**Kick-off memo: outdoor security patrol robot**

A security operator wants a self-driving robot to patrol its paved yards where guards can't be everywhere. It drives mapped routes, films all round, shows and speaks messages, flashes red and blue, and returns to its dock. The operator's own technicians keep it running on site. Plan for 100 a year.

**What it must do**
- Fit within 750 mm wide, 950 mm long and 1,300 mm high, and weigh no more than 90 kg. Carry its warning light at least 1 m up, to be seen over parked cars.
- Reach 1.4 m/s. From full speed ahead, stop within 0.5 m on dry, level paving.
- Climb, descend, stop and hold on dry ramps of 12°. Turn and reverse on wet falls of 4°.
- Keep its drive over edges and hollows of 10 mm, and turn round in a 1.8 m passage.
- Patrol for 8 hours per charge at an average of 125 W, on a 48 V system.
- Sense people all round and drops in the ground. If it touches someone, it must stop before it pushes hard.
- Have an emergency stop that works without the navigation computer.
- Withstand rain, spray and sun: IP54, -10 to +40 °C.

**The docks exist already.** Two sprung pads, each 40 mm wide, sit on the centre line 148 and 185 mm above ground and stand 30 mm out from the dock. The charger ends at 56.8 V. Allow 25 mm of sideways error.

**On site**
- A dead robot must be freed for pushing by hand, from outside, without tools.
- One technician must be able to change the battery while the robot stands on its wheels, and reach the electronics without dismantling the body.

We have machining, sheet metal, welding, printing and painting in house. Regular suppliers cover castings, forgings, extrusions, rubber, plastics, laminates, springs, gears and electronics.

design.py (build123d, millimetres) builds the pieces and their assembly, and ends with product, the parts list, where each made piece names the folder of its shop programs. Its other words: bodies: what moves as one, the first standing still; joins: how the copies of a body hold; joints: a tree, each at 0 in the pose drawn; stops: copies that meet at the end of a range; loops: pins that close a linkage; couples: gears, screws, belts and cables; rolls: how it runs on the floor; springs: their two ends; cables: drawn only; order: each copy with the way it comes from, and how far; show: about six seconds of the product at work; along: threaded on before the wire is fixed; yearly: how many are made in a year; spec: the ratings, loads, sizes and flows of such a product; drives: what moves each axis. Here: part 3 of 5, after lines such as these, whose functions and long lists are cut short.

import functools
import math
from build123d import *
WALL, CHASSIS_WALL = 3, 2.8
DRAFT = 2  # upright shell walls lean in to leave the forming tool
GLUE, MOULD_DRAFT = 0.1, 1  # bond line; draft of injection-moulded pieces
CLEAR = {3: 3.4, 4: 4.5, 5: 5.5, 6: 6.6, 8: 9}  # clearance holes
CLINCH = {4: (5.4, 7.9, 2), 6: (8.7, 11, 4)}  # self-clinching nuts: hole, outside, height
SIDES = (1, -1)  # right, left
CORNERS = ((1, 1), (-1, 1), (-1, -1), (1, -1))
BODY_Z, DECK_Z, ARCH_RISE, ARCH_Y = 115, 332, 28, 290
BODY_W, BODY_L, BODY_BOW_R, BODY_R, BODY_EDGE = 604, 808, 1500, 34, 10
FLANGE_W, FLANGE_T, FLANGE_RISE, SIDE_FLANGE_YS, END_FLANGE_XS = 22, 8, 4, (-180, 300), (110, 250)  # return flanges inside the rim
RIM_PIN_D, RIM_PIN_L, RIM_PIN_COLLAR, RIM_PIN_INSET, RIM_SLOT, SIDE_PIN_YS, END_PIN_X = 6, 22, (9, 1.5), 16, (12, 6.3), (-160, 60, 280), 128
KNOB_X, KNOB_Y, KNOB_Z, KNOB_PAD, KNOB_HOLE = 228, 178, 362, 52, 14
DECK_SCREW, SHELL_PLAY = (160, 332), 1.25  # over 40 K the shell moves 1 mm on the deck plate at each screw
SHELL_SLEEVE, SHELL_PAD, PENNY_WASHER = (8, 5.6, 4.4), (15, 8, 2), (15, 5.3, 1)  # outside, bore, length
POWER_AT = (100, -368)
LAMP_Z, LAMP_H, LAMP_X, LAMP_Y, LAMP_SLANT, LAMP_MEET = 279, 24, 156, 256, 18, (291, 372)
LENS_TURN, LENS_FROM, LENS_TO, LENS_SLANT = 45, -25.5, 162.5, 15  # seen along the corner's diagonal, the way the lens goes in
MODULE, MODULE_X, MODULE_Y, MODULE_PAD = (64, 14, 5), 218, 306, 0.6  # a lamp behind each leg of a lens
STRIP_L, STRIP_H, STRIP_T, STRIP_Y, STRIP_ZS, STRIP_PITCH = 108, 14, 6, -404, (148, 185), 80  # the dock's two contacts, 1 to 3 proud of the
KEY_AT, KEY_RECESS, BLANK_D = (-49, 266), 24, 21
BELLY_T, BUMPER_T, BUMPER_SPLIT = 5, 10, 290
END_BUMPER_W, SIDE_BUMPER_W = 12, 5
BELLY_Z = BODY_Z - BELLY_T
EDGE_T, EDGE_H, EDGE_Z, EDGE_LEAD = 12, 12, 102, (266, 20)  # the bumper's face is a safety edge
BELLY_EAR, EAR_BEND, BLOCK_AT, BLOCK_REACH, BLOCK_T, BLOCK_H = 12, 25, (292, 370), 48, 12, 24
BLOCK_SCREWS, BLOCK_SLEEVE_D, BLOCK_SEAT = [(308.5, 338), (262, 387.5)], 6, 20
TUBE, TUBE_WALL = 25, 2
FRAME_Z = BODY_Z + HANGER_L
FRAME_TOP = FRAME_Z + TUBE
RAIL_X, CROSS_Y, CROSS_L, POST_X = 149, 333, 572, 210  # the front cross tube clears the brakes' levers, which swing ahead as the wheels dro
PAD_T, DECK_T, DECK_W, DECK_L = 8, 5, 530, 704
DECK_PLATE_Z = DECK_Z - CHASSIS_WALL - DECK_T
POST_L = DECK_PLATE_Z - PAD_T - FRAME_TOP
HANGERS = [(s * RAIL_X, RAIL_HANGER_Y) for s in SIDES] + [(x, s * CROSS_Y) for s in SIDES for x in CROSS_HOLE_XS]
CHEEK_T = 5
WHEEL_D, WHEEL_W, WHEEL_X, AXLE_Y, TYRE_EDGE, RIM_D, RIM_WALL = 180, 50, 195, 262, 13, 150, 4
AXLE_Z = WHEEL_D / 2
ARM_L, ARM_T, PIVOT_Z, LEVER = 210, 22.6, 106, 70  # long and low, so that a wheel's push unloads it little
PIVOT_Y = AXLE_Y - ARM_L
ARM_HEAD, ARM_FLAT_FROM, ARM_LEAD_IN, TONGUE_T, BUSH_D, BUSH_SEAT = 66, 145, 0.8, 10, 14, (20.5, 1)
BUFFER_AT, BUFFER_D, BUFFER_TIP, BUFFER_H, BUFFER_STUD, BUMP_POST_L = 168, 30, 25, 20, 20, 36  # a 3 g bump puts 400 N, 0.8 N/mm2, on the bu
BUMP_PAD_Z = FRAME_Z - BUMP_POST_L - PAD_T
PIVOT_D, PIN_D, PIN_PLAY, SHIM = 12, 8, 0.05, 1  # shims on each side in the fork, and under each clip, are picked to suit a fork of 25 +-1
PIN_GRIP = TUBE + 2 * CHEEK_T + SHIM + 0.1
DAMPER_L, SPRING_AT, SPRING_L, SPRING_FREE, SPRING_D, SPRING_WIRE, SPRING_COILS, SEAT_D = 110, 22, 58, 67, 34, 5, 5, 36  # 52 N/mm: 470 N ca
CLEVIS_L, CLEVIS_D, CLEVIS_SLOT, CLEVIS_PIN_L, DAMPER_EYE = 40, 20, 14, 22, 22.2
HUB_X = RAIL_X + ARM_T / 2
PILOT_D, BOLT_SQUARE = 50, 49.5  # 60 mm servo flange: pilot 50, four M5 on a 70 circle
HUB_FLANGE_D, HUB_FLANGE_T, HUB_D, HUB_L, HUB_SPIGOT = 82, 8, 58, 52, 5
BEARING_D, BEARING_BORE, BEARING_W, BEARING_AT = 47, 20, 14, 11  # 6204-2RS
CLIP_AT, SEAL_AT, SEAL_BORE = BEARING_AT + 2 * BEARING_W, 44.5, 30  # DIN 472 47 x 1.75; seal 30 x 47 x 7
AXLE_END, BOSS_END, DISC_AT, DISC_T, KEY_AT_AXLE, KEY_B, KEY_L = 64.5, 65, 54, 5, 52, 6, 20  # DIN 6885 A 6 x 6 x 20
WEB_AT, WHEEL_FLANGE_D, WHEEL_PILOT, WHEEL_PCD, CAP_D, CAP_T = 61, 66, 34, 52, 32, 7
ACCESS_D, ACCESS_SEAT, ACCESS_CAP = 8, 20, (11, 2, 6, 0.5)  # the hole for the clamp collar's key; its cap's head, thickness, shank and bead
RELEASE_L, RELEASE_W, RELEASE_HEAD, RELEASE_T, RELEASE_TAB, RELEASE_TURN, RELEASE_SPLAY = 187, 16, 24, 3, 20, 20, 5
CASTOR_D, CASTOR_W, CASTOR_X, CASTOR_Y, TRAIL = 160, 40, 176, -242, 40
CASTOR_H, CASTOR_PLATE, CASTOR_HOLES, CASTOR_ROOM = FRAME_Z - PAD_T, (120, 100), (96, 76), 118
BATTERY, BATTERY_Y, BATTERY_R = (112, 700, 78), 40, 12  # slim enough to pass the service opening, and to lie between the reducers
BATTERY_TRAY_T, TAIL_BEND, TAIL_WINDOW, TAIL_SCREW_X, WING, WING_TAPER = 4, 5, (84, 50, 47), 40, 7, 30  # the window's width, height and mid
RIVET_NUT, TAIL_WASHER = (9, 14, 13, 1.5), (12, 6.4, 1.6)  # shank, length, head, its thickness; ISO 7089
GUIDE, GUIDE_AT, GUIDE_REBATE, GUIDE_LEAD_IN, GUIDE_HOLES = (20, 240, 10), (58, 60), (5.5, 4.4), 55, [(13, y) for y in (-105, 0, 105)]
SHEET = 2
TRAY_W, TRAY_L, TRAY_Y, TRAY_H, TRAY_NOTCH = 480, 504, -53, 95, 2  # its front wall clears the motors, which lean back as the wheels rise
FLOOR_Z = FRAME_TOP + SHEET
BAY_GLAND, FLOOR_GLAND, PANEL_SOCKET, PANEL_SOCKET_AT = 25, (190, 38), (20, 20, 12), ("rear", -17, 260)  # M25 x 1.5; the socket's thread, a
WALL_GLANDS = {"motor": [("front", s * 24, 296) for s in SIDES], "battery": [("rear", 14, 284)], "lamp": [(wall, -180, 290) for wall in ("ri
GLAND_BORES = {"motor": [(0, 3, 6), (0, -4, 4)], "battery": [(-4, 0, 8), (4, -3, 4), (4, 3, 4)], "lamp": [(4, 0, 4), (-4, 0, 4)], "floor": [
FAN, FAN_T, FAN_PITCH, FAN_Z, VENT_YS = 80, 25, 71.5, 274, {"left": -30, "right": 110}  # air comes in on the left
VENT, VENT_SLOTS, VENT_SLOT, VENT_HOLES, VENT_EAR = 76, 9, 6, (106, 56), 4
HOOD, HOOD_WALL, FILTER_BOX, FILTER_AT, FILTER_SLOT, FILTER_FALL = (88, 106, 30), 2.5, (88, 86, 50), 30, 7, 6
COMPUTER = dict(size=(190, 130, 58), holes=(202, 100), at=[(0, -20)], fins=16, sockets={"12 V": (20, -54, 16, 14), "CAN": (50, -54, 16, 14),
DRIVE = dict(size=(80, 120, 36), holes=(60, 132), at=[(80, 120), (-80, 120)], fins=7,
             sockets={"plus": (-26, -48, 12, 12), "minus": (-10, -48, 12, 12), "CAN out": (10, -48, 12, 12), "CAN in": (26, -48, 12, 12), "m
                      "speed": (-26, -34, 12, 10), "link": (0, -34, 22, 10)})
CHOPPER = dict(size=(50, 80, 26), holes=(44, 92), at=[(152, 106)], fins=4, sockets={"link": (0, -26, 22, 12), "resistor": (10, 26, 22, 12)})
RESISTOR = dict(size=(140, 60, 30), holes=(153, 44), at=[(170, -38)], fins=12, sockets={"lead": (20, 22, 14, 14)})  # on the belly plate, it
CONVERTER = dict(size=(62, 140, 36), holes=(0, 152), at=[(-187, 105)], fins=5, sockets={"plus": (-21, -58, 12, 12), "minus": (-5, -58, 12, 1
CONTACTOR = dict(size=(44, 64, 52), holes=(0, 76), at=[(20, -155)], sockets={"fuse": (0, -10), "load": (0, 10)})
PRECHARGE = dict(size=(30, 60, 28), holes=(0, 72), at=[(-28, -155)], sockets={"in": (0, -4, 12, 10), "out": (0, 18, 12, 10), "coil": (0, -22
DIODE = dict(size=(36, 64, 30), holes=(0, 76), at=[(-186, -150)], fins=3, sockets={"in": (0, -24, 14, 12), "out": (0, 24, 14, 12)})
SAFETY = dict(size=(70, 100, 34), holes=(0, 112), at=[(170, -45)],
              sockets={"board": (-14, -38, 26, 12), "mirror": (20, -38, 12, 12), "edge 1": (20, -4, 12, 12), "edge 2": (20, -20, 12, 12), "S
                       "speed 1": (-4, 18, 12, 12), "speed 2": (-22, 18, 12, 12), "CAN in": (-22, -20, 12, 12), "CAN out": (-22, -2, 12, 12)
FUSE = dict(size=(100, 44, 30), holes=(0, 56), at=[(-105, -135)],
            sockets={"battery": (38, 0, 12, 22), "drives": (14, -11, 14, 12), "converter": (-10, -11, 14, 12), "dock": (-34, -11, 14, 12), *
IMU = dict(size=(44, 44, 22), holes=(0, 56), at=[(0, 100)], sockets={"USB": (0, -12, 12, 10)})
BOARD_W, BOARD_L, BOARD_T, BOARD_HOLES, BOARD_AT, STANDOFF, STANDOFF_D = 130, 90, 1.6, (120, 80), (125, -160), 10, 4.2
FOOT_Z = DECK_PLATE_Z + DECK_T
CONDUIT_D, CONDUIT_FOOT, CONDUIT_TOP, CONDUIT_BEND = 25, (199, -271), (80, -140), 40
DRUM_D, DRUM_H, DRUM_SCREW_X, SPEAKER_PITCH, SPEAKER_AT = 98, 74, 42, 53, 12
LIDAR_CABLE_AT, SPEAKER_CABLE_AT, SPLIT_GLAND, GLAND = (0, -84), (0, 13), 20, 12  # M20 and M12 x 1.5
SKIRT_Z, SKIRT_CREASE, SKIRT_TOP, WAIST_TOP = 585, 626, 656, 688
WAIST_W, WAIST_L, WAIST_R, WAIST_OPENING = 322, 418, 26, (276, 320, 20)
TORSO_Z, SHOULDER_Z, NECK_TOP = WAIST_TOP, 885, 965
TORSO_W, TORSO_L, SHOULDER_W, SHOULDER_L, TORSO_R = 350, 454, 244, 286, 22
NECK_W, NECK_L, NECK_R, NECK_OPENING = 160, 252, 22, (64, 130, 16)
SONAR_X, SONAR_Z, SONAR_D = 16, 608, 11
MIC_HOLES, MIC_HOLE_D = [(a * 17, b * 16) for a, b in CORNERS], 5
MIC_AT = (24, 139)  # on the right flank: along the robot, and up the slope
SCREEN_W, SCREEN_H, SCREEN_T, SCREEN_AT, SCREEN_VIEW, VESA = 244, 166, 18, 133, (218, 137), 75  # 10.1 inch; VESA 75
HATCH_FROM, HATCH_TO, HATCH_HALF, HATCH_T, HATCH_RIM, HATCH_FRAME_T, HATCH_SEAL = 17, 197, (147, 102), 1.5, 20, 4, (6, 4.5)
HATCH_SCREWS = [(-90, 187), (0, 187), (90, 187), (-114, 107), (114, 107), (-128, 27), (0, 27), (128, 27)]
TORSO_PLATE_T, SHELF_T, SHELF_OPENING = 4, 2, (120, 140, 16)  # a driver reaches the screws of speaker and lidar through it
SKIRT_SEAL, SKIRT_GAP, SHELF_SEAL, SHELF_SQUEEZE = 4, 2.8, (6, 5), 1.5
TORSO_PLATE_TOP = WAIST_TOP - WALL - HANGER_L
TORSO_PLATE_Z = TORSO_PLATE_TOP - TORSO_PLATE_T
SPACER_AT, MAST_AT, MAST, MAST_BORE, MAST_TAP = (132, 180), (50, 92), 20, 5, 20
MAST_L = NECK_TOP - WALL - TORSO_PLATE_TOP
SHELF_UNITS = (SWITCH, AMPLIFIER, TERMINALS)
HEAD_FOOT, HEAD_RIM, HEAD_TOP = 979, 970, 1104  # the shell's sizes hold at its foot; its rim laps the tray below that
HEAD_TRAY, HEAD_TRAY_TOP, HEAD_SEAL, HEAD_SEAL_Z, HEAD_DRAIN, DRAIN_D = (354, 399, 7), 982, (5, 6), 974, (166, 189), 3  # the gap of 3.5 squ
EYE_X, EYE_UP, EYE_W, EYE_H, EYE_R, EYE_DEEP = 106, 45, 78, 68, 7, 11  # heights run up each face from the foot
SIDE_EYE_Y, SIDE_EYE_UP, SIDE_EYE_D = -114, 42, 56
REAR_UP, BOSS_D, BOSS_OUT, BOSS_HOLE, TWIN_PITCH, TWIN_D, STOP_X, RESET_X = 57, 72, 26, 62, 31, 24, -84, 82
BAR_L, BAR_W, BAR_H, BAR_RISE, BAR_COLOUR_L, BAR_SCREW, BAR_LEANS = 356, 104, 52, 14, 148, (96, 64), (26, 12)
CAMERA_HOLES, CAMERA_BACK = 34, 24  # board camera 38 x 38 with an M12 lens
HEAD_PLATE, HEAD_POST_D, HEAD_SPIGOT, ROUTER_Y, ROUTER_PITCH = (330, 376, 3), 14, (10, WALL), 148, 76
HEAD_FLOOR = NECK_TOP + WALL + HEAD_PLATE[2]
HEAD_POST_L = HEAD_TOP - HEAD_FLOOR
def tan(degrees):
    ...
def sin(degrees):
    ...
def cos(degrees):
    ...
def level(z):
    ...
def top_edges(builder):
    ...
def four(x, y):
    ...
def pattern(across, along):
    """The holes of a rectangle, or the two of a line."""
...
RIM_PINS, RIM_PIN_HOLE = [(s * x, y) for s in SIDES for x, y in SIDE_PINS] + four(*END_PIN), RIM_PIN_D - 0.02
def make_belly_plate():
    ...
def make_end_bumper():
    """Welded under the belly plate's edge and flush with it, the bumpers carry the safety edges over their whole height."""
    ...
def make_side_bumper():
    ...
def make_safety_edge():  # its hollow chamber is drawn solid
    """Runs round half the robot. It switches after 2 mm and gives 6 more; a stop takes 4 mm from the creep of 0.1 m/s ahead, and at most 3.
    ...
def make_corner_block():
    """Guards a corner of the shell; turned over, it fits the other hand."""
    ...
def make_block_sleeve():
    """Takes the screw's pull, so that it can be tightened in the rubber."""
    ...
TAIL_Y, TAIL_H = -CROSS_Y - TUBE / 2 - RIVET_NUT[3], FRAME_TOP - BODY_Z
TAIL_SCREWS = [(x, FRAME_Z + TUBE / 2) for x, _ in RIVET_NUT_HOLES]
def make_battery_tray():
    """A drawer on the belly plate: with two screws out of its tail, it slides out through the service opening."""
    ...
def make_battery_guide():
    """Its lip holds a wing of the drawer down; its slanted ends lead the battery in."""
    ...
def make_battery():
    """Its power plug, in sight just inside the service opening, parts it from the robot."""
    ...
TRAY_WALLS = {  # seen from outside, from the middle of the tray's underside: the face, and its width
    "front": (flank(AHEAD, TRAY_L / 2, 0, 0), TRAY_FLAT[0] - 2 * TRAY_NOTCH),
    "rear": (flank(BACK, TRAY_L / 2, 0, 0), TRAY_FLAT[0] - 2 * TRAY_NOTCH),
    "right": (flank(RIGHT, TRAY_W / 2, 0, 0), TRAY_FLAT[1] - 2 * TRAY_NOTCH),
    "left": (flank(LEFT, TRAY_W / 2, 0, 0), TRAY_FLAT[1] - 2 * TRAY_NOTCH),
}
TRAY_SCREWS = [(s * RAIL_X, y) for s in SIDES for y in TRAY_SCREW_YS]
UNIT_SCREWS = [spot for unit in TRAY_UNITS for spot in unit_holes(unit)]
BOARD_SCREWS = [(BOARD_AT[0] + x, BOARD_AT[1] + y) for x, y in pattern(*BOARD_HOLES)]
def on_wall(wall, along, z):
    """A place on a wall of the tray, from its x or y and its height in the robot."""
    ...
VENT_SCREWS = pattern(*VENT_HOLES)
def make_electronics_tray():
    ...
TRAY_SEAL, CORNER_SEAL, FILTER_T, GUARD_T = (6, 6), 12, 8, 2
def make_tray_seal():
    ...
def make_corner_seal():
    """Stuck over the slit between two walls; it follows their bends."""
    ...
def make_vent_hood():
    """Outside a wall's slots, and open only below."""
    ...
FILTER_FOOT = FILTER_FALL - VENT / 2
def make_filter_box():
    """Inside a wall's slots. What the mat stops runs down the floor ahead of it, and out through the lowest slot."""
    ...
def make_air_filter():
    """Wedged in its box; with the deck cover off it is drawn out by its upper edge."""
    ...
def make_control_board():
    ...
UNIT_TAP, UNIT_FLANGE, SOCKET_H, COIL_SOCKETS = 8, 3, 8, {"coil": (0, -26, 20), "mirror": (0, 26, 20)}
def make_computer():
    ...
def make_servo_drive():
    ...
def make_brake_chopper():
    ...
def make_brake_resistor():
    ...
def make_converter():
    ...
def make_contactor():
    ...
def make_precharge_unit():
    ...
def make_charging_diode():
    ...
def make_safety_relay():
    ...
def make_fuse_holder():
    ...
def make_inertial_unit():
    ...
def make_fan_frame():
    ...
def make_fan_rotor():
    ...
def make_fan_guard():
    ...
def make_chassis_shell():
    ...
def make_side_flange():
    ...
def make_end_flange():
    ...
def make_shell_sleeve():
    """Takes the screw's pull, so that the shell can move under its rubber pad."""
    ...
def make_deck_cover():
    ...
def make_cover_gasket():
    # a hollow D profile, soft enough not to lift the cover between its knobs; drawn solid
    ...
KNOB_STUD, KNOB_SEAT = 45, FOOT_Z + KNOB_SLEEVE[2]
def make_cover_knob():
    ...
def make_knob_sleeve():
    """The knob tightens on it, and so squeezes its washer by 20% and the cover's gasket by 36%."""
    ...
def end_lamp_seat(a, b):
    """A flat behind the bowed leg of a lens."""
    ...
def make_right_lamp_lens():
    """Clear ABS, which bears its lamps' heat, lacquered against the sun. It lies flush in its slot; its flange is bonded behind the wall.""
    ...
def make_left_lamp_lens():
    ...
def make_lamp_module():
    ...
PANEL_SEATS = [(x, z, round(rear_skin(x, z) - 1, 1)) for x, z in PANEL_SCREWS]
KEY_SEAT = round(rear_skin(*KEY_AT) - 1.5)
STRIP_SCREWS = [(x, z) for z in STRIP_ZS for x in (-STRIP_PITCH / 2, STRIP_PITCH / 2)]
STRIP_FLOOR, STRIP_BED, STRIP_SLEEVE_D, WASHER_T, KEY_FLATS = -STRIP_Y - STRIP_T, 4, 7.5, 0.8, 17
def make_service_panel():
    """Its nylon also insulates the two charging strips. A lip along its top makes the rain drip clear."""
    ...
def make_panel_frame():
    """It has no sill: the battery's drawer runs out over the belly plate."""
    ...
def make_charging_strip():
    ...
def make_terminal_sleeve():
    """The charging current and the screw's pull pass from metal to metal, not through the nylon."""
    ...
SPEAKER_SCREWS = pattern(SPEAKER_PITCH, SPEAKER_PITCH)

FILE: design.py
def make_speaker():
    with BuildPart() as speaker:
        with BuildSketch():
            RectangleRounded(66, 66, 7)
        extrude(amount=2)
        add(turned([(0, 2), (30, 2), (20, 21), (22.5, 21), (22.5, 35), (0, 35)]))
        add(turned([(0, 0), (27, 0), (9, 13), (0, 10)]), mode=Mode.SUBTRACT)
        holes(SPEAKER_SCREWS, 3.6)
    return speaker.part


SONARS = [(s * SONAR_X, SONAR_Z - SKIRT_Z) for s in SIDES]


def make_skirt():
    with BuildPart() as skirt:
        add(skirt_body(0))
        add(skirt_body(WALL), mode=Mode.SUBTRACT)
        with BuildSketch(level(WAIST_TOP)):
            RectangleRounded(*WAIST_OPENING)
        extrude(amount=-5, mode=Mode.SUBTRACT)
        holes(four(*SPACER_AT), SLEEVE_HOLE, WAIST_TOP - 5, WAIST_TOP)
        holes(SONARS, SONAR_D, -5, 5, SKIRT_FRONT)
    return skirt.part


def make_sonar():
    with BuildPart() as sonar:
        block((56, 14, 14), -WALL - GLUE - 14)
        rounds(pattern(2 * SONAR_X, 0), SONAR_D - 0.3, -WALL - GLUE, 0)
    return sonar.part


def mast_section():
    quarter = [(9.3, -10), (10, -9.3), (10, -3), (8.2, -3), (8.2, -5.5), (7, -5.5), (4.2, -2.7), (4.2, 2.7), (7, 5.5), (8.2, 5.5), (8.2, 3), (10, 3)]
    return [(x * cos(a) - y * sin(a), x * sin(a) + y * cos(a)) for a in (0, 90, 180, 270) for x, y in quarter]


def make_mast():
    """20 x 20 slotted profile."""
    with BuildPart() as mast:
        extrude(rounded(mast_section()), amount=MAST_L)
        holes(MIDDLE, MAST_BORE, 0, MAST_L)
        tapped_ends(MAST_L, 6, MAST_TAP)
    return mast.part


SHELF_SCREWS = [spot for unit in SHELF_UNITS for spot in unit_holes(unit)]


def make_shelf():
    """Closes the torso from below, centres its shell and carries its electronics."""
    with BuildPart() as shelf:
        with BuildSketch():
            RectangleRounded(TORSO_W - 8.4, TORSO_L - 9.4, TORSO_R)
            RectangleRounded(*SHELF_OPENING, mode=Mode.SUBTRACT)
            with Locations(*four(*MAST_AT)):
                RectangleRounded(MAST + 1, MAST + 1, 1, mode=Mode.SUBTRACT)
        extrude(amount=SHELF_T)
        holes(four(*SPACER_AT), CLEAR[6])
        holes(SHELF_SCREWS, CLINCH[4][0])
    return shelf.part


def make_shelf_seal():
    """A ledge inside the torso shell, which presses it onto the shelf's rim."""
    width, free = SHELF_SEAL
    foot, inset = TORSO_Z + SHELF_T - SHELF_SQUEEZE, WALL + width + 1
    with BuildPart() as seal:
        block((TORSO_W, TORSO_L, free), foot)
        add(torso_body(WALL), mode=Mode.INTERSECT)
        with BuildSketch(level(foot)):
            RectangleRounded(TORSO_W - 2 * inset, TORSO_L - 2 * inset - 1, TORSO_R - inset + 2)
        extrude(amount=free, mode=Mode.SUBTRACT)
    return seal.part


def hatch_outline(less=0):
    slant = (HATCH_HALF[0] - HATCH_HALF[1]) / (HATCH_TO - HATCH_FROM)
    low, high = HATCH_HALF[0] - less * (1 + slant), HATCH_HALF[1] - less * (1 - slant)
    return rounded([(-low, HATCH_FROM + less), (low, HATCH_FROM + less), (high, HATCH_TO - less), (-high, HATCH_TO - less)], 9)


VESA_HOLES = [(x, SCREEN_AT + y) for x, y in pattern(VESA, VESA)]
MIC_SPOTS = [(MIC_AT[0] + x, MIC_AT[1] + y) for x, y in MIC_HOLES]
SCREEN_PORT, SLEEVE_HOLE = 24, 10.5  # where a screw of the frame passes a shell, metal in this hole takes its pull


def make_torso_shell():
    with BuildPart() as shell:
        add(torso_body(0))
        add(torso_body(WALL), mode=Mode.SUBTRACT)
        with BuildSketch(level(NECK_TOP)):
            RectangleRounded(*NECK_OPENING)
        extrude(amount=-5, mode=Mode.SUBTRACT)
        holes(four(*MAST_AT), SLEEVE_HOLE, NECK_TOP - 5, NECK_TOP)
        extrude(TORSO_REAR * hatch_outline(HATCH_RIM), amount=5, both=True, mode=Mode.SUBTRACT)
        holes(HATCH_SCREWS, CLEAR[4], -5, 5, TORSO_REAR)
        holes(VESA_HOLES, CLEAR[4], -5, 5, TORSO_FRONT)
        holes([(0, SCREEN_AT)], SCREEN_PORT, -5, 5, TORSO_FRONT)
        holes(MIC_SPOTS, MIC_HOLE_D, -5, 5, TORSO_RIGHT)
    return shell.part


def make_hatch():
    with BuildPart() as hatch:
        extrude(hatch_outline(), amount=HATCH_T)
        holes(HATCH_SCREWS, CLEAR[4])
    return hatch.part


def make_hatch_frame():
    with BuildPart() as frame:
        extrude(hatch_outline(1), amount=HATCH_FRAME_T)
        extrude(hatch_outline(HATCH_RIM + HATCH_SEAL[0] + 2), amount=HATCH_FRAME_T, mode=Mode.SUBTRACT)
        holes(HATCH_SCREWS, 4)
    return frame.part


def make_hatch_seal():
    """Lies on the frame's ledge, within the shell's opening: the wall's thickness sets its squeeze, 31%."""
    with BuildPart() as seal:
        extrude(hatch_outline(HATCH_RIM + 1), amount=HATCH_SEAL[1])
        extrude(hatch_outline(HATCH_RIM + 1 + HATCH_SEAL[0]), amount=HATCH_SEAL[1], mode=Mode.SUBTRACT)
    return seal.part


DISPLAY = (SCREEN_W - 8, SCREEN_H - 8, SCREEN_T - 3)


def make_screen_bezel():
    """Its rim reaches back, and follows the torso's rounded shoulders."""
    place, back = TORSO_FRONT.location * Pos(0, SCREEN_AT), 14
    with BuildPart() as bezel:
        with BuildSketch(level(-back)):
            RectangleRounded(SCREEN_W, SCREEN_H, 7)
        extrude(amount=back + SCREEN_T)
        chamfer(top_edges(bezel), 2)
        block((DISPLAY[0] + 1, DISPLAY[1] + 1, back + DISPLAY[2] + GLUE), -back, mode=Mode.SUBTRACT)
        with BuildSketch():
            RectangleRounded(*SCREEN_VIEW, 2)
        extrude(amount=SCREEN_T, mode=Mode.SUBTRACT)
        add(place.inverse() * torso_body(-GLUE), mode=Mode.SUBTRACT)
    return bezel.part


def make_display():
    with BuildPart() as display:
        block(DISPLAY, 0)
        block((16, 10, 8), -8)  # socket
        holes(pattern(VESA, VESA), 4, 0, UNIT_TAP)
    return display.part


def make_microphone():
    with BuildPart() as array:
        block((54, 50, 8), -8)
        holes(MIC_HOLES, 4, -2, 0)
    return array.part


# ================================================================ head

BAR_SCREWS = four(*BAR_SCREW)
HEAD_POST_TAP = 14
EYES = [(s * EYE_X, EYE_UP) for s in SIDES]
REAR_HOLES = {STOP_X: 16.2, RESET_X: 22.3}  # for a 16 mm and a 22 mm button
BAR_CABLE_AT, BAR_CABLE_HOLE = (BAR_SCREW[0], 0), 12


def make_head_tray():
    with BuildPart() as tray:
        add(tray_body(0))
        add(tray_body(WALL), mode=Mode.SUBTRACT)
        with BuildSketch(level(NECK_TOP)):
            RectangleRounded(*NECK_OPENING)
        extrude(amount=5, mode=Mode.SUBTRACT)
        holes(four(*MAST_AT) + BAR_SCREWS + ROUTER_SCREWS, SLEEVE_HOLE, NECK_TOP, NECK_TOP + 5)
        holes(four(*HEAD_DRAIN), DRAIN_D, NECK_TOP, NECK_TOP + 5)
    return tray.part


def make_head_seal():
    """Round the tray's wall, above the shell's rim: the seal doesn't depend on a trimmed edge or on the posts' length."""
    (w, l, r), (free, high) = HEAD_TRAY, HEAD_SEAL
    out = free - (HEAD_TRAY_TOP - HEAD_SEAL_Z - high / 2) * tan(DRAFT)
    with BuildPart() as seal:
        with BuildSketch(level(HEAD_SEAL_Z)):
            RectangleRounded(w + 2 * out, l + 2 * out, r + out)
        extrude(amount=high)
        chamfer(top_edges(seal), 2)
        add(tray_body(0), mode=Mode.SUBTRACT)
    return seal.part


def make_neck_trim():
    """Grips the edges of neck, tray and head plate: it guards the cables, and keeps water from the opening."""
    (w, l, r), grip, t = NECK_OPENING, 5, 1.5
    with BuildPart() as trim:
        with BuildSketch(level(NECK_TOP - WALL - t)):
            RectangleRounded(w + 2 * grip, l + 2 * grip, r + grip)
            RectangleRounded(w - 2 * t, l - 2 * t, r - t, mode=Mode.SUBTRACT)
        extrude(amount=HEAD_FLOOR - NECK_TOP + WALL + 2 * t)
        with BuildSketch(level(NECK_TOP - WALL)):
            Rectangle(w + 4 * grip, l + 4 * grip)
            RectangleRounded(w, l, r, mode=Mode.SUBTRACT)
        extrude(amount=HEAD_FLOOR - NECK_TOP + WALL, mode=Mode.SUBTRACT)
    return trim.part


ROUTER_SCREWS = [(s * ROUTER_PITCH / 2, ROUTER_Y) for s in SIDES]


def make_head_plate():
    with BuildPart() as plate:
        with BuildSketch():
            RectangleRounded(*HEAD_PLATE[:2], 15)
            RectangleRounded(*NECK_OPENING, mode=Mode.SUBTRACT)
        extrude(amount=HEAD_PLATE[2])
        holes(four(*MAST_AT), CLEAR[6])
        holes(BAR_SCREWS, CLEAR[5])
        holes(ROUTER_SCREWS, CLEAR[4])
    return plate.part


def make_head_post():
    """The shell rests on its shoulder; the light bar's foot is screwed down on its spigot."""
    return post(HEAD_POST_D, HEAD_POST_L, 5, HEAD_POST_TAP, HEAD_SPIGOT)


def make_head_shell():
    with BuildPart() as shell:
        add(head_body(0))
        add(head_body(WALL), mode=Mode.SUBTRACT)
        with BuildSketch(HEAD_FRONT):
            with Locations(*EYES):
                RectangleRounded(EYE_W, EYE_H, EYE_R)
        extrude(amount=5, both=True, mode=Mode.SUBTRACT)
        for s, face in HEAD_SIDES.items():
            holes([(s * SIDE_EYE_Y, SIDE_EYE_UP)], SIDE_EYE_D, -5, 5, face)
        for x, d in {0: BOSS_HOLE, **REAR_HOLES}.items():
            holes([(x, REAR_UP)], d, -5, 5, HEAD_REAR)
        holes(BAR_SCREWS, SLEEVE_HOLE, HEAD_TOP - 5, HEAD_TOP)
        holes([BAR_CABLE_AT], BAR_CABLE_HOLE, HEAD_TOP - 5, HEAD_TOP)
    return shell.part


CAMERA_SCREWS = [(s * CAMERA_HOLES / 2, s * CAMERA_HOLES / 2) for s in SIDES]
GLASS_T = 2


def camera_seat(floor):
    """Behind a window's floor: the lens' hole and four bosses for a board camera."""
    bosses = pattern(CAMERA_HOLES, CAMERA_HOLES)
    rounds(bosses, 6, floor - CAMERA_BACK, floor - 1)
    holes(bosses, 1.8, floor - CAMERA_BACK, floor - CAMERA_BACK + 8)
    holes(MIDDLE, 22, floor - 5, floor + 1)


def make_front_camera_box():
    """Bonded behind a square window; z = 0 is the shell's outer face."""
    back = -WALL - GLUE
    with BuildPart() as box:
        with BuildSketch(level(back)):
            RectangleRounded(EYE_W + 14, EYE_H + 14, EYE_R + 4)
        extrude(amount=-2.5)
        with BuildSketch(level(back)):
            RectangleRounded(EYE_W + 5, EYE_H + 5, EYE_R + 2.5)
        extrude(amount=-EYE_DEEP - GLASS_T - 2.5 - back)
        with BuildSketch():
            RectangleRounded(EYE_W, EYE_H, EYE_R)
        extrude(amount=-EYE_DEEP - GLASS_T, mode=Mode.SUBTRACT)
        camera_seat(-EYE_DEEP - GLASS_T)
    return box.part


def make_front_window():
    with BuildPart() as glass:
        with BuildSketch():
            RectangleRounded(EYE_W - 2, EYE_H - 2, EYE_R - 1)
        extrude(amount=GLASS_T)
    return glass.part


SIDE_FLOOR = -1 - GLASS_T


def make_side_camera_cup():
    with BuildPart() as cup:
        rounds(MIDDLE, SIDE_EYE_D - 0.5, -WALL - GLUE, 0)
        rounds(MIDDLE, SIDE_EYE_D + 12, -WALL - GLUE - 2.5, -WALL - GLUE)
        holes(MIDDLE, SIDE_EYE_D - 6, SIDE_FLOOR, 0)
        camera_seat(SIDE_FLOOR)
    return cup.part


def make_side_window():
    return turned([(0, 0), (SIDE_EYE_D / 2 - 4, 0), (SIDE_EYE_D / 2 - 4, GLASS_T), (0, GLASS_T)])


def make_camera():
    with BuildPart() as camera:
        block((38, 38, 1.6), -1.6)
        block((17, 17, 9), 0)
        rounds(MIDDLE, 14, 9, CAMERA_BACK - 1)
        block((16, 8, 6), -7.6, (0, -12))  # socket
        holes(pattern(CAMERA_HOLES, CAMERA_HOLES), 2.4)
    return camera.part


TWIN_SCREWS, TWIN_SEAT, TWIN_LENSES = pattern(0, 44), -6, pattern(TWIN_PITCH, 0)
TWIN_SLEEVE, TWIN_RING, TWIN_RING_AT, TWIN_GROOVE = 12, (20, 2.5), 19.5, 3.4  # the bores squeeze an O-ring 20 x 2.5 on each barrel by a fifth

def make_twin_camera_boss():
    mouth = BOSS_OUT - TWIN_SLEEVE
    with BuildPart() as boss:
        rounds(MIDDLE, BOSS_D, GLUE, BOSS_OUT)
        fillet(top_edges(boss), 5)
        rounds(MIDDLE, BOSS_HOLE - 0.5, TWIN_SEAT + 0.5, GLUE)
        holes(MIDDLE, BOSS_HOLE - 5, TWIN_SEAT, BOSS_OUT - WALL)
        rounds(TWIN_LENSES, TWIN_D + 5, mouth, BOSS_OUT - WALL)
        with Locations(*[Pos(x, y, mouth) * OVER for x, y in TWIN_LENSES]):
            CounterSinkHole(TWIN_D / 2, TWIN_D / 2 + 0.8, counter_sink_angle=40)
        holes(TWIN_SCREWS, CLEAR[3], BOSS_OUT - WALL, BOSS_OUT)
    return boss.part


def make_twin_camera():
    groove = TWIN_RING_AT - TWIN_GROOVE / 2, TWIN_RING_AT + TWIN_GROOVE / 2
    with BuildPart() as camera:
        rounds(MIDDLE, 56, TWIN_SEAT - 2, TWIN_SEAT)
        block((44, 30, 26), TWIN_SEAT - 28)
        rounds(TWIN_LENSES, TWIN_D - 0.4, TWIN_SEAT, BOSS_OUT - 0.5)
        holes(TWIN_LENSES, TWIN_D, *groove)
        rounds(TWIN_LENSES, TWIN_RING[0], *groove)
        holes(TWIN_LENSES, TWIN_D - 6, BOSS_OUT - 2, BOSS_OUT)
        rounds(TWIN_SCREWS, 7, TWIN_SEAT, BOSS_OUT - WALL)
        holes(TWIN_SCREWS, 3, BOSS_OUT - WALL - UNIT_TAP, BOSS_OUT - WALL)
    return camera.part


def make_barrel_ring():
    bore, cord = TWIN_RING
    with BuildPart() as seal:
        Torus((bore + cord) / 2, cord / 2)
    return seal.part


def make_router():
    with BuildPart() as router:
        block((96, 60, 26), 0)
        rounds([(x, 18) for x in (-36, 0, 36)], 9, 26, 115)  # mobile and Wi-Fi aerials
        block((30, 12, 8), 26, (0, -20))  # sockets
        holes(pattern(ROUTER_PITCH, 0), 4, 0, UNIT_TAP)
    return router.part


BAR_SEAT = BAR_RISE + 6


def make_light_bar_base():
    with BuildPart() as base:
        with BuildSketch(level(BAR_RISE)):
            RectangleRounded(BAR_L - 6, BAR_W - 2, 33)
        extrude(amount=BAR_SEAT - BAR_RISE)
        for s in SIDES:
            with BuildSketch(Plane.YZ.offset(s * BAR_SCREW[0])):
                add(rounded([(-74, 0), (74, 0), (74, 4), (56, 4), (46, BAR_RISE), (-46, BAR_RISE), (-56, 4), (-74, 4)]))
            extrude(amount=13, both=True)
        holes(BAR_SCREWS, CLEAR[5], 0, 4)
        holes([BAR_CABLE_AT], 10)
    return base.part


def bar_dome(t):
    with BuildPart() as dome:
        for z in (0, BAR_H - t):
            end, side = (z * tan(lean) + t / cos(lean) for lean in BAR_LEANS)
            with BuildSketch(level(BAR_SEAT + z)):
                Rectangle(BAR_L - 2 * end, BAR_W - 2 * side)
        loft()
        fillet([e for e in dome.edges() if e.bounding_box().size.Z > 1], 34 - t)
        fillet(top_edges(dome), 18 - t)
    return dome.part


def bar_lens(start, end):
    with BuildPart() as lens:
        block((end - start, 2 * BAR_W, 2 * BAR_H), 0, ((start + end) / 2, 0))
        add(bar_dome(0), mode=Mode.INTERSECT)
        add(bar_dome(2.5), mode=Mode.SUBTRACT)
    return lens.part


def make_light_bar_lens():
    return bar_lens(0, BAR_COLOUR_L)


def make_light_bar_end():
    return bar_lens(BAR_COLOUR_L, BAR_L / 2)


def make_light_bar_lamps():
    with BuildPart() as lamps:
        block((2 * BAR_COLOUR_L - 10, 44, 34), BAR_SEAT)
        for x in range(-120, 121, 40):
            rounds([(x, BAR_SEAT + 18)], 22, -30, 30, Plane.XZ)
    return lamps.part


# ================================================================ standard parts


def socketed(section, across_flats, top, deep):
    with BuildPart() as part:
        add(turned(section))
        with BuildSketch(level(top)):
            RegularPolygon(across_flats / 2, 6, major_radius=False)
        extrude(amount=-deep, mode=Mode.SUBTRACT)
    return part.part


def shank(d, length):
    tip = min(0.12 * d, 0.6)
    return [(0, -length), (d / 2 - tip, -length), (d / 2, tip - length)]


def cap_screw(d, length):  # ISO 4762
    r, key = {4: (3.5, 3), 5: (4.25, 4), 6: (5, 5), 8: (6.5, 6)}[d]
    return socketed([*shank(d, length), (d / 2, 0), (r, 0), (r, 0.9 * d), (r - 0.08 * d, d), (0, d)], key, d, 0.55 * d)


def button_screw(d, length):  # ISO 7380
    r, h, key = {3: (2.85, 1.65, 2), 4: (3.8, 2.2, 2.5), 5: (4.75, 2.75, 3), 6: (5.25, 3.3, 4)}[d]
    return socketed([*shank(d, length), (d / 2, 0), (r, 0), (r, 0.15 * h), (0.9 * r, 0.4 * h), (0.48 * r, h), (0, h)], key, h, 0.6 * h)


def flat_screw(d, length):  # ISO 10642
    return socketed([*shank(d, length), (d / 2, -0.62 * d), (1.12 * d - 0.01, -0.01), (1.12 * d - 0.01, 0), (0, 0)], {4: 2.5, 5: 3, 8: 5}[d], 0, 0.4 * d)


def tapping_screw(d, length):  # ISO 7049
    with BuildPart() as screw:
        add(turned([(0, -length), (0.1 * d, -length), (d / 2, 0.8 * d - length), (d / 2, 0), (0.95 * d, 0), (0.95 * d, 0.48 * d), (0.64 * d, 0.83 * d), (0, 0.83 * d)]))
        block((d, 0.2 * d, d), 0.38 * d, mode=Mode.SUBTRACT)
        block((0.2 * d, d, d), 0.38 * d, mode=Mode.SUBTRACT)
    return screw.part


def ring(outside, bore, z0, z1):
    return turned([(bore / 2, z0), (outside / 2, z0), (outside / 2, z1), (bore / 2, z1)])


def clinch_nut(d):
    hole, outside, high = CLINCH[d]
    return turned([(d / 2, -0.9), (hole / 2, -0.9), (hole / 2, 0), (outside / 2, 0), (outside / 2, high), (d / 2, high)])


def make_bearing_inner():
    return ring(28.6, BEARING_BORE, 0, BEARING_W)


def make_bearing_outer():
    r, w = BEARING_D / 2, BEARING_W
    return turned([(14.35, 0.3), (20, 0.3), (20, 0), (r, 0), (r, w), (20, w), (20, w - 0.3), (14.35, w - 0.3)])


def make_circlip():
    with BuildPart() as clip:
        rounds(MIDDLE, CLIP_GROOVE, 0, 1.75)
        holes([(0, -0.9)], CLIP_GROOVE - 7)
        block((7.3, 10, 2), 0, (0, -22), Mode.SUBTRACT)
    return clip.part


def make_shaft_seal():
    r, out = SEAL_BORE / 2, BEARING_D / 2
    return turned([(out - 0.6, 0), (out, 0.7), (out, 6.3), (out - 0.6, 7), (out - 2.2, 7), (out - 2.2, 2), (r + 2.2, 2), (r + 2.4, 6.6), (r + 1.6, 6.6), (r, 5.2), (r, 4.9), (r + 1.3, 2), (r, 0.7), (r, 0.3), (r + 1.5, 0)])


def make_axle_key():
    with BuildPart() as key:
        with BuildSketch():
            SlotOverall(KEY_L, KEY_B)
        extrude(amount=KEY_B)
    return key.part


def make_pivot_bush():
    return turned([(PIVOT_D / 2, -8), (BUSH_D / 2 - 0.4, -8), (BUSH_D / 2, -7.2), (BUSH_D / 2, 0), (10, 0), (10, 1), (PIVOT_D / 2, 1)])


def e_clip(d):
    groove, outside, t = E_CLIP[d]
    with BuildPart() as clip:
        add(ring(outside, groove, 0, t))
        block((outside, 0.85 * groove, t), 0, (outside / 2, 0), Mode.SUBTRACT)
    return clip.part


def make_clevis_pin():
    return turned([(0, 0), (3.2, 0), (4, 0.8), (4, CLEVIS_PIN_L - 0.8), (3.2, CLEVIS_PIN_L), (0, CLEVIS_PIN_L)])


def make_rim_pin():
    """Its collar is caught between the belly plate and the shell's flange."""
    r, collar, top = RIM_PIN_D / 2, RIM_PIN_COLLAR[0] / 2, BELLY_T + RIM_PIN_COLLAR[1]
    return turned([(0, 0), (r - 0.4, 0), (r, 0.6), (r, BELLY_T), (collar, BELLY_T), (collar, top), (r, top), (r, RIM_PIN_L - 6), (0.8, RIM_PIN_L), (0, RIM_PIN_L)])


def make_rivet_nut():  # its shank bulges behind the tube's wall when it is set; it is drawn straight
    shank_d, length, head, high = RIVET_NUT
    return turned([(3, -length), (shank_d / 2, -length), (shank_d / 2, 0), (head / 2, 0), (head / 2, high), (3.6, high), (3.6, -length / 2), (3, -length / 2)])


def make_panel_socket():
    d, out, back = PANEL_SOCKET
    with BuildPart() as body:
        rounds(MIDDLE, d, -back, out)
        rounds(MIDDLE, d + 6, 0, 3)
        block((2, 3, out), 0, (0, d / 2))  # key
    return body.part


def make_cable_gland():
    with BuildPart() as gland:
        add(turned([(0, -8), (GLAND / 2, -8), (GLAND / 2, 5.5), (8.35, 5.5), (8.35, 16), (7.95, 17.1), (6, 22), (0, 22)]))
        with BuildSketch():
            RegularPolygon(7.5, 6, major_radius=False)
        extrude(amount=3.5)
        holes(MIDDLE, 6.5)
    return gland.part


def split_gland(d, bores):
    """The leads' plugs pass its body; then the split insert is laid round the leads, and the cap squeezes it on them."""
    with BuildPart() as gland:
        add(turned([(0, -11), (d / 2, -11), (d / 2, 0), (d / 2 + 1.5, 0), (d / 2 + 1.5, d - 2), (d / 2 - 1, d + 2), (0, d + 2)]))
        with BuildSketch():
            RegularPolygon(d / 2 + 2, 6, major_radius=False)
        extrude(amount=5)
        holes(MIDDLE, d - 4, -11, 12)
        for x, y, bore in bores:
            holes([(x, y)], bore)
    return gland.part


def make_split_gland():
    return split_gland(SPLIT_GLAND, [(0, 0, 6.5)])


def panel_nut(d, h=4):
    with BuildPart() as nut:
        with BuildSketch():
            RegularPolygon(d / 2 + 2, 6, major_radius=False)
            Circle(d / 2, mode=Mode.SUBTRACT)
        extrude(amount=h)
    return nut.part


BUTTON_DEEP = 28


def button_body(d, bezel, high):
    """A panel switch: its bezel stands on z = 0, thread and contact block lie behind the panel."""
    return turned([(0, -BUTTON_DEEP), (d / 2 - 1, -BUTTON_DEEP), (d / 2 - 1, -12), (d / 2, -12), (d / 2, 0), (bezel / 2, 0), (bezel / 2, high - 0.8), (bezel / 2 - 0.8, high), (d / 2 - 2, high), (d / 2 - 2, -4), (0, -4)])


def button_cap(d, high):
    return turned([(0, -4), (d / 2 - 2, -4), (d / 2 - 2, high), (0, high)])


def make_stop_mushroom():
    return turned([(0, -4), (6, -4), (6, 8), (11, 8), (11, 13), (8, 16), (0, 17)])


def make_key_switch():
    with BuildPart() as body:
        add(button_body(19, 22, 2))
        for s in SIDES:
            block((4, 20, BUTTON_DEEP), -BUTTON_DEEP, (s * (KEY_FLATS / 2 + 2), 0), Mode.SUBTRACT)
    return body.part


def make_key_barrel():
    with BuildPart() as barrel:
        add(button_cap(19, 2))
        block((1.6, 8, 5), -3, mode=Mode.SUBTRACT)
    return barrel.part


# ================================================================ places; copy 1 is on the right, copy 2 on the left


def copies(piece, places):
    return [place * piece for place in places]


def on(spots, z, turn=Location()):
    return [Pos(*spot, z) * turn for spot in spots]


def onto(face, spots, z=0, turn=Location()):
    return [face.location * place for place in on(spots, z, turn)]


def hub(s, out=0):
    return at((s * (HUB_X + out), AXLE_Y, AXLE_Z), (s, 0, 0))


def hubs(*outs):
    return [hub(s, out) for s in SIDES for out in outs]


def pivot(s, across=0, spot=(0, 0)):
    return at((s * RAIL_X + across, PIVOT_Y + spot[0], PIVOT_Z + spot[1]), RIGHT, AHEAD)


def pins(spots, along=0):
    return [at((s * (RAIL_X + TUBE / 2 + CHEEK_T - along), PIVOT_Y + y, PIVOT_Z + z), (-s, 0, 0)) for s in SIDES for y, z in spots]


def dampers(along=0):
    return [at((s * RAIL_X, PIVOT_Y - DAMPER_L + along, PIVOT_Z + LEVER), AHEAD) for s in SIDES]


def corners(x, y, z):
    """A piece of the front right corner that is turned, or turned over, for the other three."""
    return [Pos(a * x, b * y, z) * turn for (a, b), turn in zip(CORNERS, (Location(), Rot(0, 180, 0), Rot(0, 0, 180), OVER))]


def inside(places, spots, z=0, turn=Location()):
    return [place * spot for place in places for spot in on(spots, z, turn)]


def outside_tray(wall, along, z):
    return TRAY * onto(TRAY_WALLS[wall][0], [on_wall(wall, along, z)])[0]


def glands(kind):
    return copies(split_gland(BAY_GLAND, GLAND_BORES[kind]), GLANDS[kind])


HALF_TURN = Rot(0, 0, 180)
MOTORS = [place * MOTOR_FACE.location for place in hubs(-ARM_T)]
BIG_PINS, SMALL_PINS, IN_FORK = [(0, 0), STOP_PIN], [DAMPER_PIN], (TUBE / 2 - SHIM, -TUBE / 2)
BUFFERS = [(s * RAIL_X, PIVOT_Y + BUFFER_AT) for s in SIDES]
CASTORS = on([(s * CASTOR_X, CASTOR_Y) for s in SIDES], CASTOR_H)
CASTOR_WHEELS = [place * CASTOR_AXLE.location for place in CASTORS]
CAMS = [at((place * CAM_AXIS.location).position, AHEAD, LEFT) * Rot(0, 0, -s * RELEASE_SPLAY) for s, place in zip(SIDES, MOTORS)]
FLANGES = corners(0, 0, BODY_Z + FLANGE_RISE + FLANGE_T / 2)
TRAY = Pos(0, TRAY_Y, FRAME_TOP)
HOODS = [outside_tray(wall, y, FAN_Z) for wall, y in VENT_YS.items()]
FILTER_BOXES = inside(HOODS, MIDDLE, -SHEET, Rot(0, 180, 0))
FAN_PLACE = FILTER_BOXES[0] * Pos(0, 0, FILTER_BOX[2])
GLANDS = {"floor": on([FLOOR_GLAND], FRAME_TOP, OVER), **{kind: [outside_tray(*spot) for spot in spots] for kind, spots in WALL_GLANDS.items()}}
GLAND_PLACES, SOCKET_PLACE = sum(GLANDS.values(), []), outside_tray(*PANEL_SOCKET_AT)
BOARD_Z = FRAME_TOP + STANDOFF
LAMPS = [onto(BODY_SIDES[a], [(a * b * MODULE_Y, LAMP_Z - BODY_Z)], -2 * WALL - GLUE, OVER)[0] for a, b in CORNERS] + [onto(end_lamp_seat(a, b), MIDDLE, -GLUE, OVER)[0] for a, b in CORNERS]
KEY_SWITCH, POWER_BUTTON = onto(BODY_REAR, [KEY_AT], KEY_SEAT)[0], Pos(*POWER_AT, DECK_Z)
STOP_BUTTON, RESET_BUTTON = onto(HEAD_REAR, [(STOP_X, REAR_UP), (RESET_X, REAR_UP)])
SLOPES = [strut * SLOPE.location for strut in STRUTS]
CONDUIT_ASIDE = (Vector(CONDUIT_TOP) - Vector(CONDUIT_FOOT)).cross(Vector(UP)).normalized()
FITTINGS = [at((*CONDUIT_FOOT, FOOT_Z), UP, CONDUIT_ASIDE), at((*CONDUIT_TOP, TORSO_PLATE_Z), DOWN, CONDUIT_ASIDE)]
DRUM_Z, SHELF_TOP = TORSO_PLATE_Z - DRUM_H, TORSO_Z + SHELF_T
SCREEN = onto(TORSO_FRONT, [(0, SCREEN_AT)])[0]
MICROPHONE = onto(TORSO_RIGHT, [MIC_AT], -WALL - GLUE)[0]
FRONT_EYES = onto(HEAD_FRONT, EYES)
SIDE_EYES = [onto(face, [(s * SIDE_EYE_Y, SIDE_EYE_UP)])[0] for s, face in HEAD_SIDES.items()]
CAMERAS = inside(FRONT_EYES, MIDDLE, -EYE_DEEP - GLASS_T - CAMERA_BACK) + inside(SIDE_EYES, MIDDLE, SIDE_FLOOR - CAMERA_BACK)
TWIN = onto(HEAD_REAR, [(0, REAR_UP)])[0]
BAR = Pos(0, 0, HEAD_TOP)

if __name__ == "__main__":
    assembly = Compound(children=[
        *copies(make_long_rail(), on([(s * RAIL_X, 0) for s in SIDES], FRAME_Z + TUBE / 2)),  # Long rail
        *copies(make_cross_tube(), on([(0, s * CROSS_Y) for s in SIDES], FRAME_Z + TUBE / 2)),  # Cross tube
        *copies(make_corner_post(), on(four(POST_X, CROSS_Y), FRAME_TOP + POST_L / 2)),  # Corner post
        *copies(make_post_pad(), corners(POST_X, CROSS_Y, DECK_PLATE_Z - PAD_T / 2)),  # Post pad
        *copies(make_castor_pad(), CASTORS),  # Castor pad
        *copies(make_cheek(), [pivot(s, k * (TUBE + CHEEK_T) / 2) for s in SIDES for k in SIDES]),  # Cheek
        *copies(make_bump_post(), on(BUFFERS, FRAME_Z - BUMP_POST_L / 2)),  # Bump post
        *copies(make_bump_pad(), on(BUFFERS, BUMP_PAD_Z)),  # Bump pad
        *copies(make_buffer_stud(), on(BUFFERS, BUMP_PAD_Z)),  # Buffer stud
        *copies(make_bump_buffer(), on(BUFFERS, BUMP_PAD_Z)),  # Bump buffer
        *copies(make_swing_arm(), [pivot(s) for s in SIDES]),  # Swing arm
        *copies(make_pivot_bush(), [at((s * RAIL_X + k * (ARM_T / 2 - BUSH_SEAT[1]), PIVOT_Y, PIVOT_Z), (k, 0, 0)) for s in SIDES for k in SIDES]),  # Pivot bush
        *copies(make_pivot_pin(), pins(BIG_PINS)),  # Pivot pin
        *copies(tube(18, PIVOT_D, SHIM), pins(BIG_PINS, TUBE + 2 * CHEEK_T)),  # Pivot shim
        *copies(e_clip(PIVOT_D), pins(BIG_PINS, PIN_GRIP)),  # Pivot clip
        *copies(tube(18, PIVOT_D, SHIM), [pivot(s, across) for s in SIDES for across in IN_FORK]),  # Arm shim
        *copies(make_cheek_pin(), pins(SMALL_PINS)),  # Cheek pin
        *copies(tube(14, PIN_D, SHIM), pins(SMALL_PINS, TUBE + 2 * CHEEK_T)),  # Pin shim
        *copies(e_clip(PIN_D), pins(SMALL_PINS, PIN_GRIP)),  # Pin clip
        *copies(tube(14, PIN_D, SHIM), [pivot(s, across, DAMPER_PIN) for s in SIDES for across in IN_FORK]),  # Eye shim
        *copies(make_stop_sleeve(), [pivot(s, 0, STOP_PIN) for s in SIDES]),  # Stop sleeve
        *copies(make_damper_body(), dampers()),  # Damper body
        *copies(make_damper_rod(), dampers()),  # Damper rod
        *copies(make_coil_spring(), dampers(SPRING_AT)),  # Coil spring
        *copies(make_spring_clevis(), dampers(SPRING_AT + SPRING_L)),  # Spring clevis
        *copies(make_clevis_pin(), [pivot(s, -CLEVIS_PIN_L / 2, (0, LEVER)) for s in SIDES]),  # Clevis pin
        *copies(make_hub_housing(), hubs(0)),  # Hub housing
        *copies(cap_screw(5, 40), inside(hubs(0), pattern(BOLT_SQUARE, BOLT_SQUARE), HUB_FLANGE_T)),  # Hub screw
        *copies(make_bearing_inner(), hubs(BEARING_AT, BEARING_AT + BEARING_W)),  # Bearing inner ring
        *copies(make_bearing_outer(), hubs(BEARING_AT, BEARING_AT + BEARING_W)),  # Bearing outer ring
        *copies(make_circlip(), hubs(CLIP_AT)),  # Bore circlip
        *copies(make_shaft_seal(), [place * OVER for place in hubs(SEAL_AT + 7)]),  # Shaft seal
        *copies(make_axle(), hubs(0)),  # Axle
        *copies(make_axle_key(), [place * at((BEARING_BORE / 2 - KEYSEAT_DEEP, 0, KEY_AT_AXLE), RIGHT) for place in hubs(0)]),  # Axle key
        *copies(make_wheel_hub(), hubs(0)),  # Wheel hub
        *copies(make_wheel_rim(), hubs(0)),  # Wheel rim
        *copies(make_tyre(), hubs(TYRE_AT)),  # Tyre
        *copies(make_hub_cap(), hubs(BOSS_END)),  # Hub cap
        *copies(flat_screw(8, 20), hubs(BOSS_END + CAP_T)),  # Axle screw
        *copies(button_screw(6, 10), inside(hubs(0), WHEEL_SCREWS, BOSS_END)),  # Wheel screw
        *copies(make_reducer_case(), hubs(-ARM_T)),  # Reducer case
        *copies(make_reducer_output(), hubs(-ARM_T)),  # Reducer output
        *copies(make_reducer_input(), MOTORS),  # Reducer input
        *copies(cap_screw(4, 10), [place * COLLAR_SCREW.location for place in MOTORS]),  # Collar screw
        *copies(make_reducer_cap(), [place * COLLAR_SCREW.offset(ACCESS_SEAT).location for place in MOTORS]),  # Reducer cap
        *copies(make_motor_stator(), MOTORS),  # Motor stator
        *copies(make_motor_rotor(), MOTORS),  # Motor rotor
        *copies(make_motor_brake(), MOTORS),  # Motor brake
        *copies(make_motor_encoder(), MOTORS),  # Motor encoder
        *copies(cap_screw(5, 16), inside(MOTORS, pattern(BOLT_SQUARE, BOLT_SQUARE), 7)),  # Motor screw
        *copies(make_brake_cam(), CAMS),  # Brake cam
        *copies(make_release_lever(), inside(CAMS, MIDDLE, CAM_SHOULDER)),  # Release lever
        *copies(tube(*PENNY_WASHER), inside(CAMS, MIDDLE, CAM_SHOULDER + RELEASE_T)),  # Lever washer
        *copies(button_screw(5, 10), inside(CAMS, MIDDLE, CAM_SHOULDER + RELEASE_T + PENNY_WASHER[2])),  # Lever screw
        *copies(make_castor_plate(), CASTORS),  # Castor plate
        *copies(make_castor_fork(), CASTORS),  # Castor fork
        *copies(make_castor_wheel(), CASTOR_WHEELS),  # Castor wheel
        *copies(make_castor_tread(), CASTOR_WHEELS),  # Castor tread
        *copies(cap_screw(8, 12), inside(CASTORS, pattern(*CASTOR_HOLES), -4, OVER)),  # Castor screw
        TRAY * make_electronics_tray(),  # Electronics tray-1
        *copies(tapping_screw(4.8, 13), on(TRAY_SCREWS, FLOOR_Z)),  # Tray screw
        *glands("floor"),  # Floor gland
        *glands("motor"),  # Motor gland
        *glands("battery"),  # Battery gland
        *glands("lamp"),  # Lamp gland
        *copies(panel_nut(BAY_GLAND, 5), inside(GLAND_PLACES, MIDDLE, -SHEET - 5)),  # Bay gland nut
        SOCKET_PLACE * make_panel_socket(),  # Panel socket-1
        SOCKET_PLACE * Pos(0, 0, -SHEET - 5) * panel_nut(PANEL_SOCKET[0], 5),  # Socket nut-1
        *copies(make_corner_seal(), inside([TRAY], four((TRAY_W - CORNER_SEAL) / 2 - SHEET, (TRAY_L - CORNER_SEAL) / 2 - SHEET), SHEET)),  # Corner seal
        *copies(make_computer(), on(COMPUTER["at"], FLOOR_Z)),  # Computer
        *copies(make_servo_drive(), on(DRIVE["at"], FLOOR_Z)),  # Servo drive
        *copies(make_brake_chopper(), on(CHOPPER["at"], FLOOR_Z)),  # Brake chopper
        *copies(make_converter(), on(CONVERTER["at"], FLOOR_Z)),  # Converter
        *copies(make_contactor(), on(CONTACTOR["at"], FLOOR_Z)),  # Contactor
        *copies(make_precharge_unit(), on(PRECHARGE["at"], FLOOR_Z)),  # Precharge unit
        *copies(make_charging_diode(), on(DIODE["at"], FLOOR_Z)),  # Charging diode
        *copies(make_safety_relay(), on(SAFETY["at"], FLOOR_Z)),  # Safety relay
        *copies(make_fuse_holder(), on(FUSE["at"], FLOOR_Z)),  # Fuse holder
        *copies(make_inertial_unit(), on(IMU["at"], FLOOR_Z)),  # Inertial unit
        *copies(clinch_nut(4), on(UNIT_SCREWS, FRAME_TOP, OVER) + on(SHELF_SCREWS, TORSO_Z, OVER)),  # Unit nut
        *copies(button_screw(4, 8), on(UNIT_SCREWS, FLOOR_Z + UNIT_FLANGE) + on(SHELF_SCREWS, SHELF_TOP + UNIT_FLANGE)),  # Unit screw
        *copies(ring(STANDOFF_D, 3, 0, STANDOFF), on(BOARD_SCREWS, FRAME_TOP)),  # Standoff
        Pos(*BOARD_AT, BOARD_Z) * make_control_board(),  # Control board-1
        *copies(button_screw(3, 8), on(BOARD_SCREWS, BOARD_Z + BOARD_T)),  # Board screw
        FAN_PLACE * make_fan_frame(),  # Fan frame-1
        FAN_PLACE * make_fan_rotor(),  # Fan rotor-1
        FAN_PLACE * Pos(0, 0, FAN_T) * make_fan_guard(),  # Fan guard-1
        *copies(tapping_screw(4.2, 38), inside([FAN_PLACE], pattern(FAN_PITCH, FAN_PITCH), FAN_T + GUARD_T)),  # Fan screw
        *copies(make_vent_hood(), HOODS),  # Vent hood
        *copies(make_filter_box(), FILTER_BOXES),  # Filter box
        *copies(tapping_screw(4.2, 16), inside(FILTER_BOXES, VENT_SCREWS, VENT_EAR)),  # Vent screw
        *copies(make_air_filter(), inside(FILTER_BOXES, [(0, FILTER_FOOT + FAN / 2)], FILTER_AT + FILTER_SLOT / 2)),  # Air filter
        *copies(make_hanger(), on(HANGERS, BODY_Z) + on(four(*SPACER_AT), TORSO_PLATE_TOP)),  # Hanger
        *copies(cap_screw(6, 16), on(HANGERS, FRAME_Z + TUBE_WALL)),  # Hanger bolt
        Pos(0, 0, BELLY_Z) * make_belly_plate(),  # Belly plate-1
        *copies(button_screw(6, 16), on(HANGERS, BELLY_Z, OVER)),  # Belly screw
        *copies(make_end_bumper(), [Pos(0, 0, BELLY_Z - BUMPER_T) * turn for turn in (Location(), HALF_TURN)]),  # End bumper
        *copies(make_side_bumper(), on([(s * (BODY_W - SIDE_BUMPER_W) / 2, 0) for s in SIDES], BELLY_Z - BUMPER_T / 2)),  # Side bumper
        *copies(make_safety_edge(), [Pos(0, 0, EDGE_Z) * turn for turn in (Location(), HALF_TURN)]),  # Safety edge
        *copies(make_rim_pin(), on(RIM_PINS, BELLY_Z)),  # Rim pin
        *copies(make_brake_resistor(), on(RESISTOR["at"], BODY_Z)),  # Brake resistor

        *copies(button_screw(4, 8), on(unit_holes(RESISTOR), BODY_Z + UNIT_FLANGE)),  # Resistor screw
        *copies(make_battery_guide(), [at((s * GUIDE_AT[0], GUIDE_AT[1], BODY_Z), UP, (s, 0, 0)) for s in SIDES]),  # Battery guide
        *copies(button_screw(4, 16), on(GUIDE_SCREWS, BODY_Z + GUIDE[2])),  # Guide screw
        *copies(make_rivet_nut(), onto(BODY_REAR, TAIL_SCREWS, CROSS_Y + TUBE / 2)),  # Battery tray nut
        Pos(0, 0, BODY_Z) * make_battery_tray(),  # Battery tray-1
        Pos(0, BATTERY_Y, BODY_Z + BATTERY_TRAY_T) * make_battery(),  # Battery-1
        *copies(flat_screw(4, 10), on(BATTERY_SCREWS, BODY_Z + BATTERY_SUNK, OVER)),  # Battery screw
        *copies(tube(*TAIL_WASHER), onto(BODY_REAR, TAIL_SCREWS, BATTERY_TRAY_T - TAIL_Y)),  # Battery tray washer
        *copies(button_screw(6, 25), onto(BODY_REAR, TAIL_SCREWS, BATTERY_TRAY_T + TAIL_WASHER[2] - TAIL_Y)),  # Battery tray screw
        Pos(0, 0, DECK_PLATE_Z) * make_deck_plate(),  # Deck plate-1
        Pos(0, TRAY_Y, DECK_PLATE_Z) * make_tray_seal(),  # Tray seal-1
        *copies(make_deck_filler(), [at((s * FILLER_X, 0, FOOT_Z), RIGHT, AHEAD) for s in SIDES]),  # Deck filler
        *copies(clinch_nut(6), on(four(KNOB_X, KNOB_Y), DECK_PLATE_Z, OVER)),  # Knob nut
        *copies(flat_screw(5, 12), on(four(POST_X, CROSS_Y), FOOT_Z)),  # Deck plate screw
        make_chassis_shell(),  # Chassis shell-1
        *copies(make_side_flange(), FLANGES[:2]),  # Side flange
        *copies(make_end_flange(), FLANGES),  # End flange
        *copies(make_shell_sleeve(), on(four(*DECK_SCREW), FOOT_Z)),  # Shell sleeve
        *copies(tube(*SHELL_PAD), on(four(*DECK_SCREW), FOOT_Z + SHELL_SLEEVE[2] - SHELL_PAD[2])),  # Shell pad
        *copies(tube(*PENNY_WASHER), on(four(*DECK_SCREW), FOOT_Z + SHELL_SLEEVE[2])),  # Shell washer
        *copies(button_screw(5, 12), on(four(*DECK_SCREW), FOOT_Z + SHELL_SLEEVE[2] + PENNY_WASHER[2])),  # Shell screw
        *copies(make_corner_block(), corners(0, 0, BODY_Z + BLOCK_H / 2)),  # Corner block
        *copies(make_block_sleeve(), on(BLOCK_TAPS, BODY_Z)),  # Block sleeve
        *copies(button_screw(4, 25), on(BLOCK_TAPS, BODY_Z + BLOCK_SEAT)),  # Block screw
        *copies(make_right_lamp_lens(), [Rot(0, 0, turn - LENS_TURN) for turn in (0, 180)]),  # Right lamp lens
        *copies(make_left_lamp_lens(), [Rot(0, 0, turn + LENS_TURN) for turn in (0, 180)]),  # Left lamp lens
        *copies(make_lamp_module(), LAMPS),  # Corner lamp
        make_panel_frame(),  # Panel frame-1
        make_service_panel(),  # Service panel-1
        *copies(tapping_screw(4.2, 13), [onto(BODY_REAR, [(x, z)], seat)[0] for x, z, seat in PANEL_SEATS]),  # Panel screw
        *copies(make_charging_strip(), onto(BODY_REAR, [(0, z) for z in STRIP_ZS], STRIP_FLOOR)),  # Charging strip
        *copies(make_terminal_sleeve(), onto(BODY_REAR, STRIP_SCREWS, STRIP_FLOOR, OVER)),  # Terminal sleeve
        *copies(tube(9, 4.3, WASHER_T), onto(BODY_REAR, STRIP_SCREWS, STRIP_FLOOR - STRIP_BED, OVER)),  # Terminal washer
        *copies(button_screw(4, 10), onto(BODY_REAR, STRIP_SCREWS, STRIP_FLOOR - STRIP_BED - WASHER_T, OVER)),  # Terminal screw
        KEY_SWITCH * make_key_switch(),  # Key switch-1
        KEY_SWITCH * make_key_barrel(),  # Key barrel-1
        POWER_BUTTON * button_body(19, 22, 2),  # Power button-1
        POWER_BUTTON * button_cap(19, 2),  # Power button cap-1
        *copies(panel_nut(19), [KEY_SWITCH * Pos(0, 0, -8), POWER_BUTTON * Pos(0, 0, -CHASSIS_WALL - 4)]),  # Switch nut
        make_bay_seal(),  # Bay seal-1
        make_cover_gasket(),  # Cover gasket-1
        make_deck_cover(),  # Deck cover-1
        *copies(make_cover_knob(), on(four(KNOB_X, KNOB_Y), KNOB_SEAT)),  # Cover knob
        *copies(make_knob_sleeve(), on(four(KNOB_X, KNOB_Y), FOOT_Z)),  # Knob sleeve
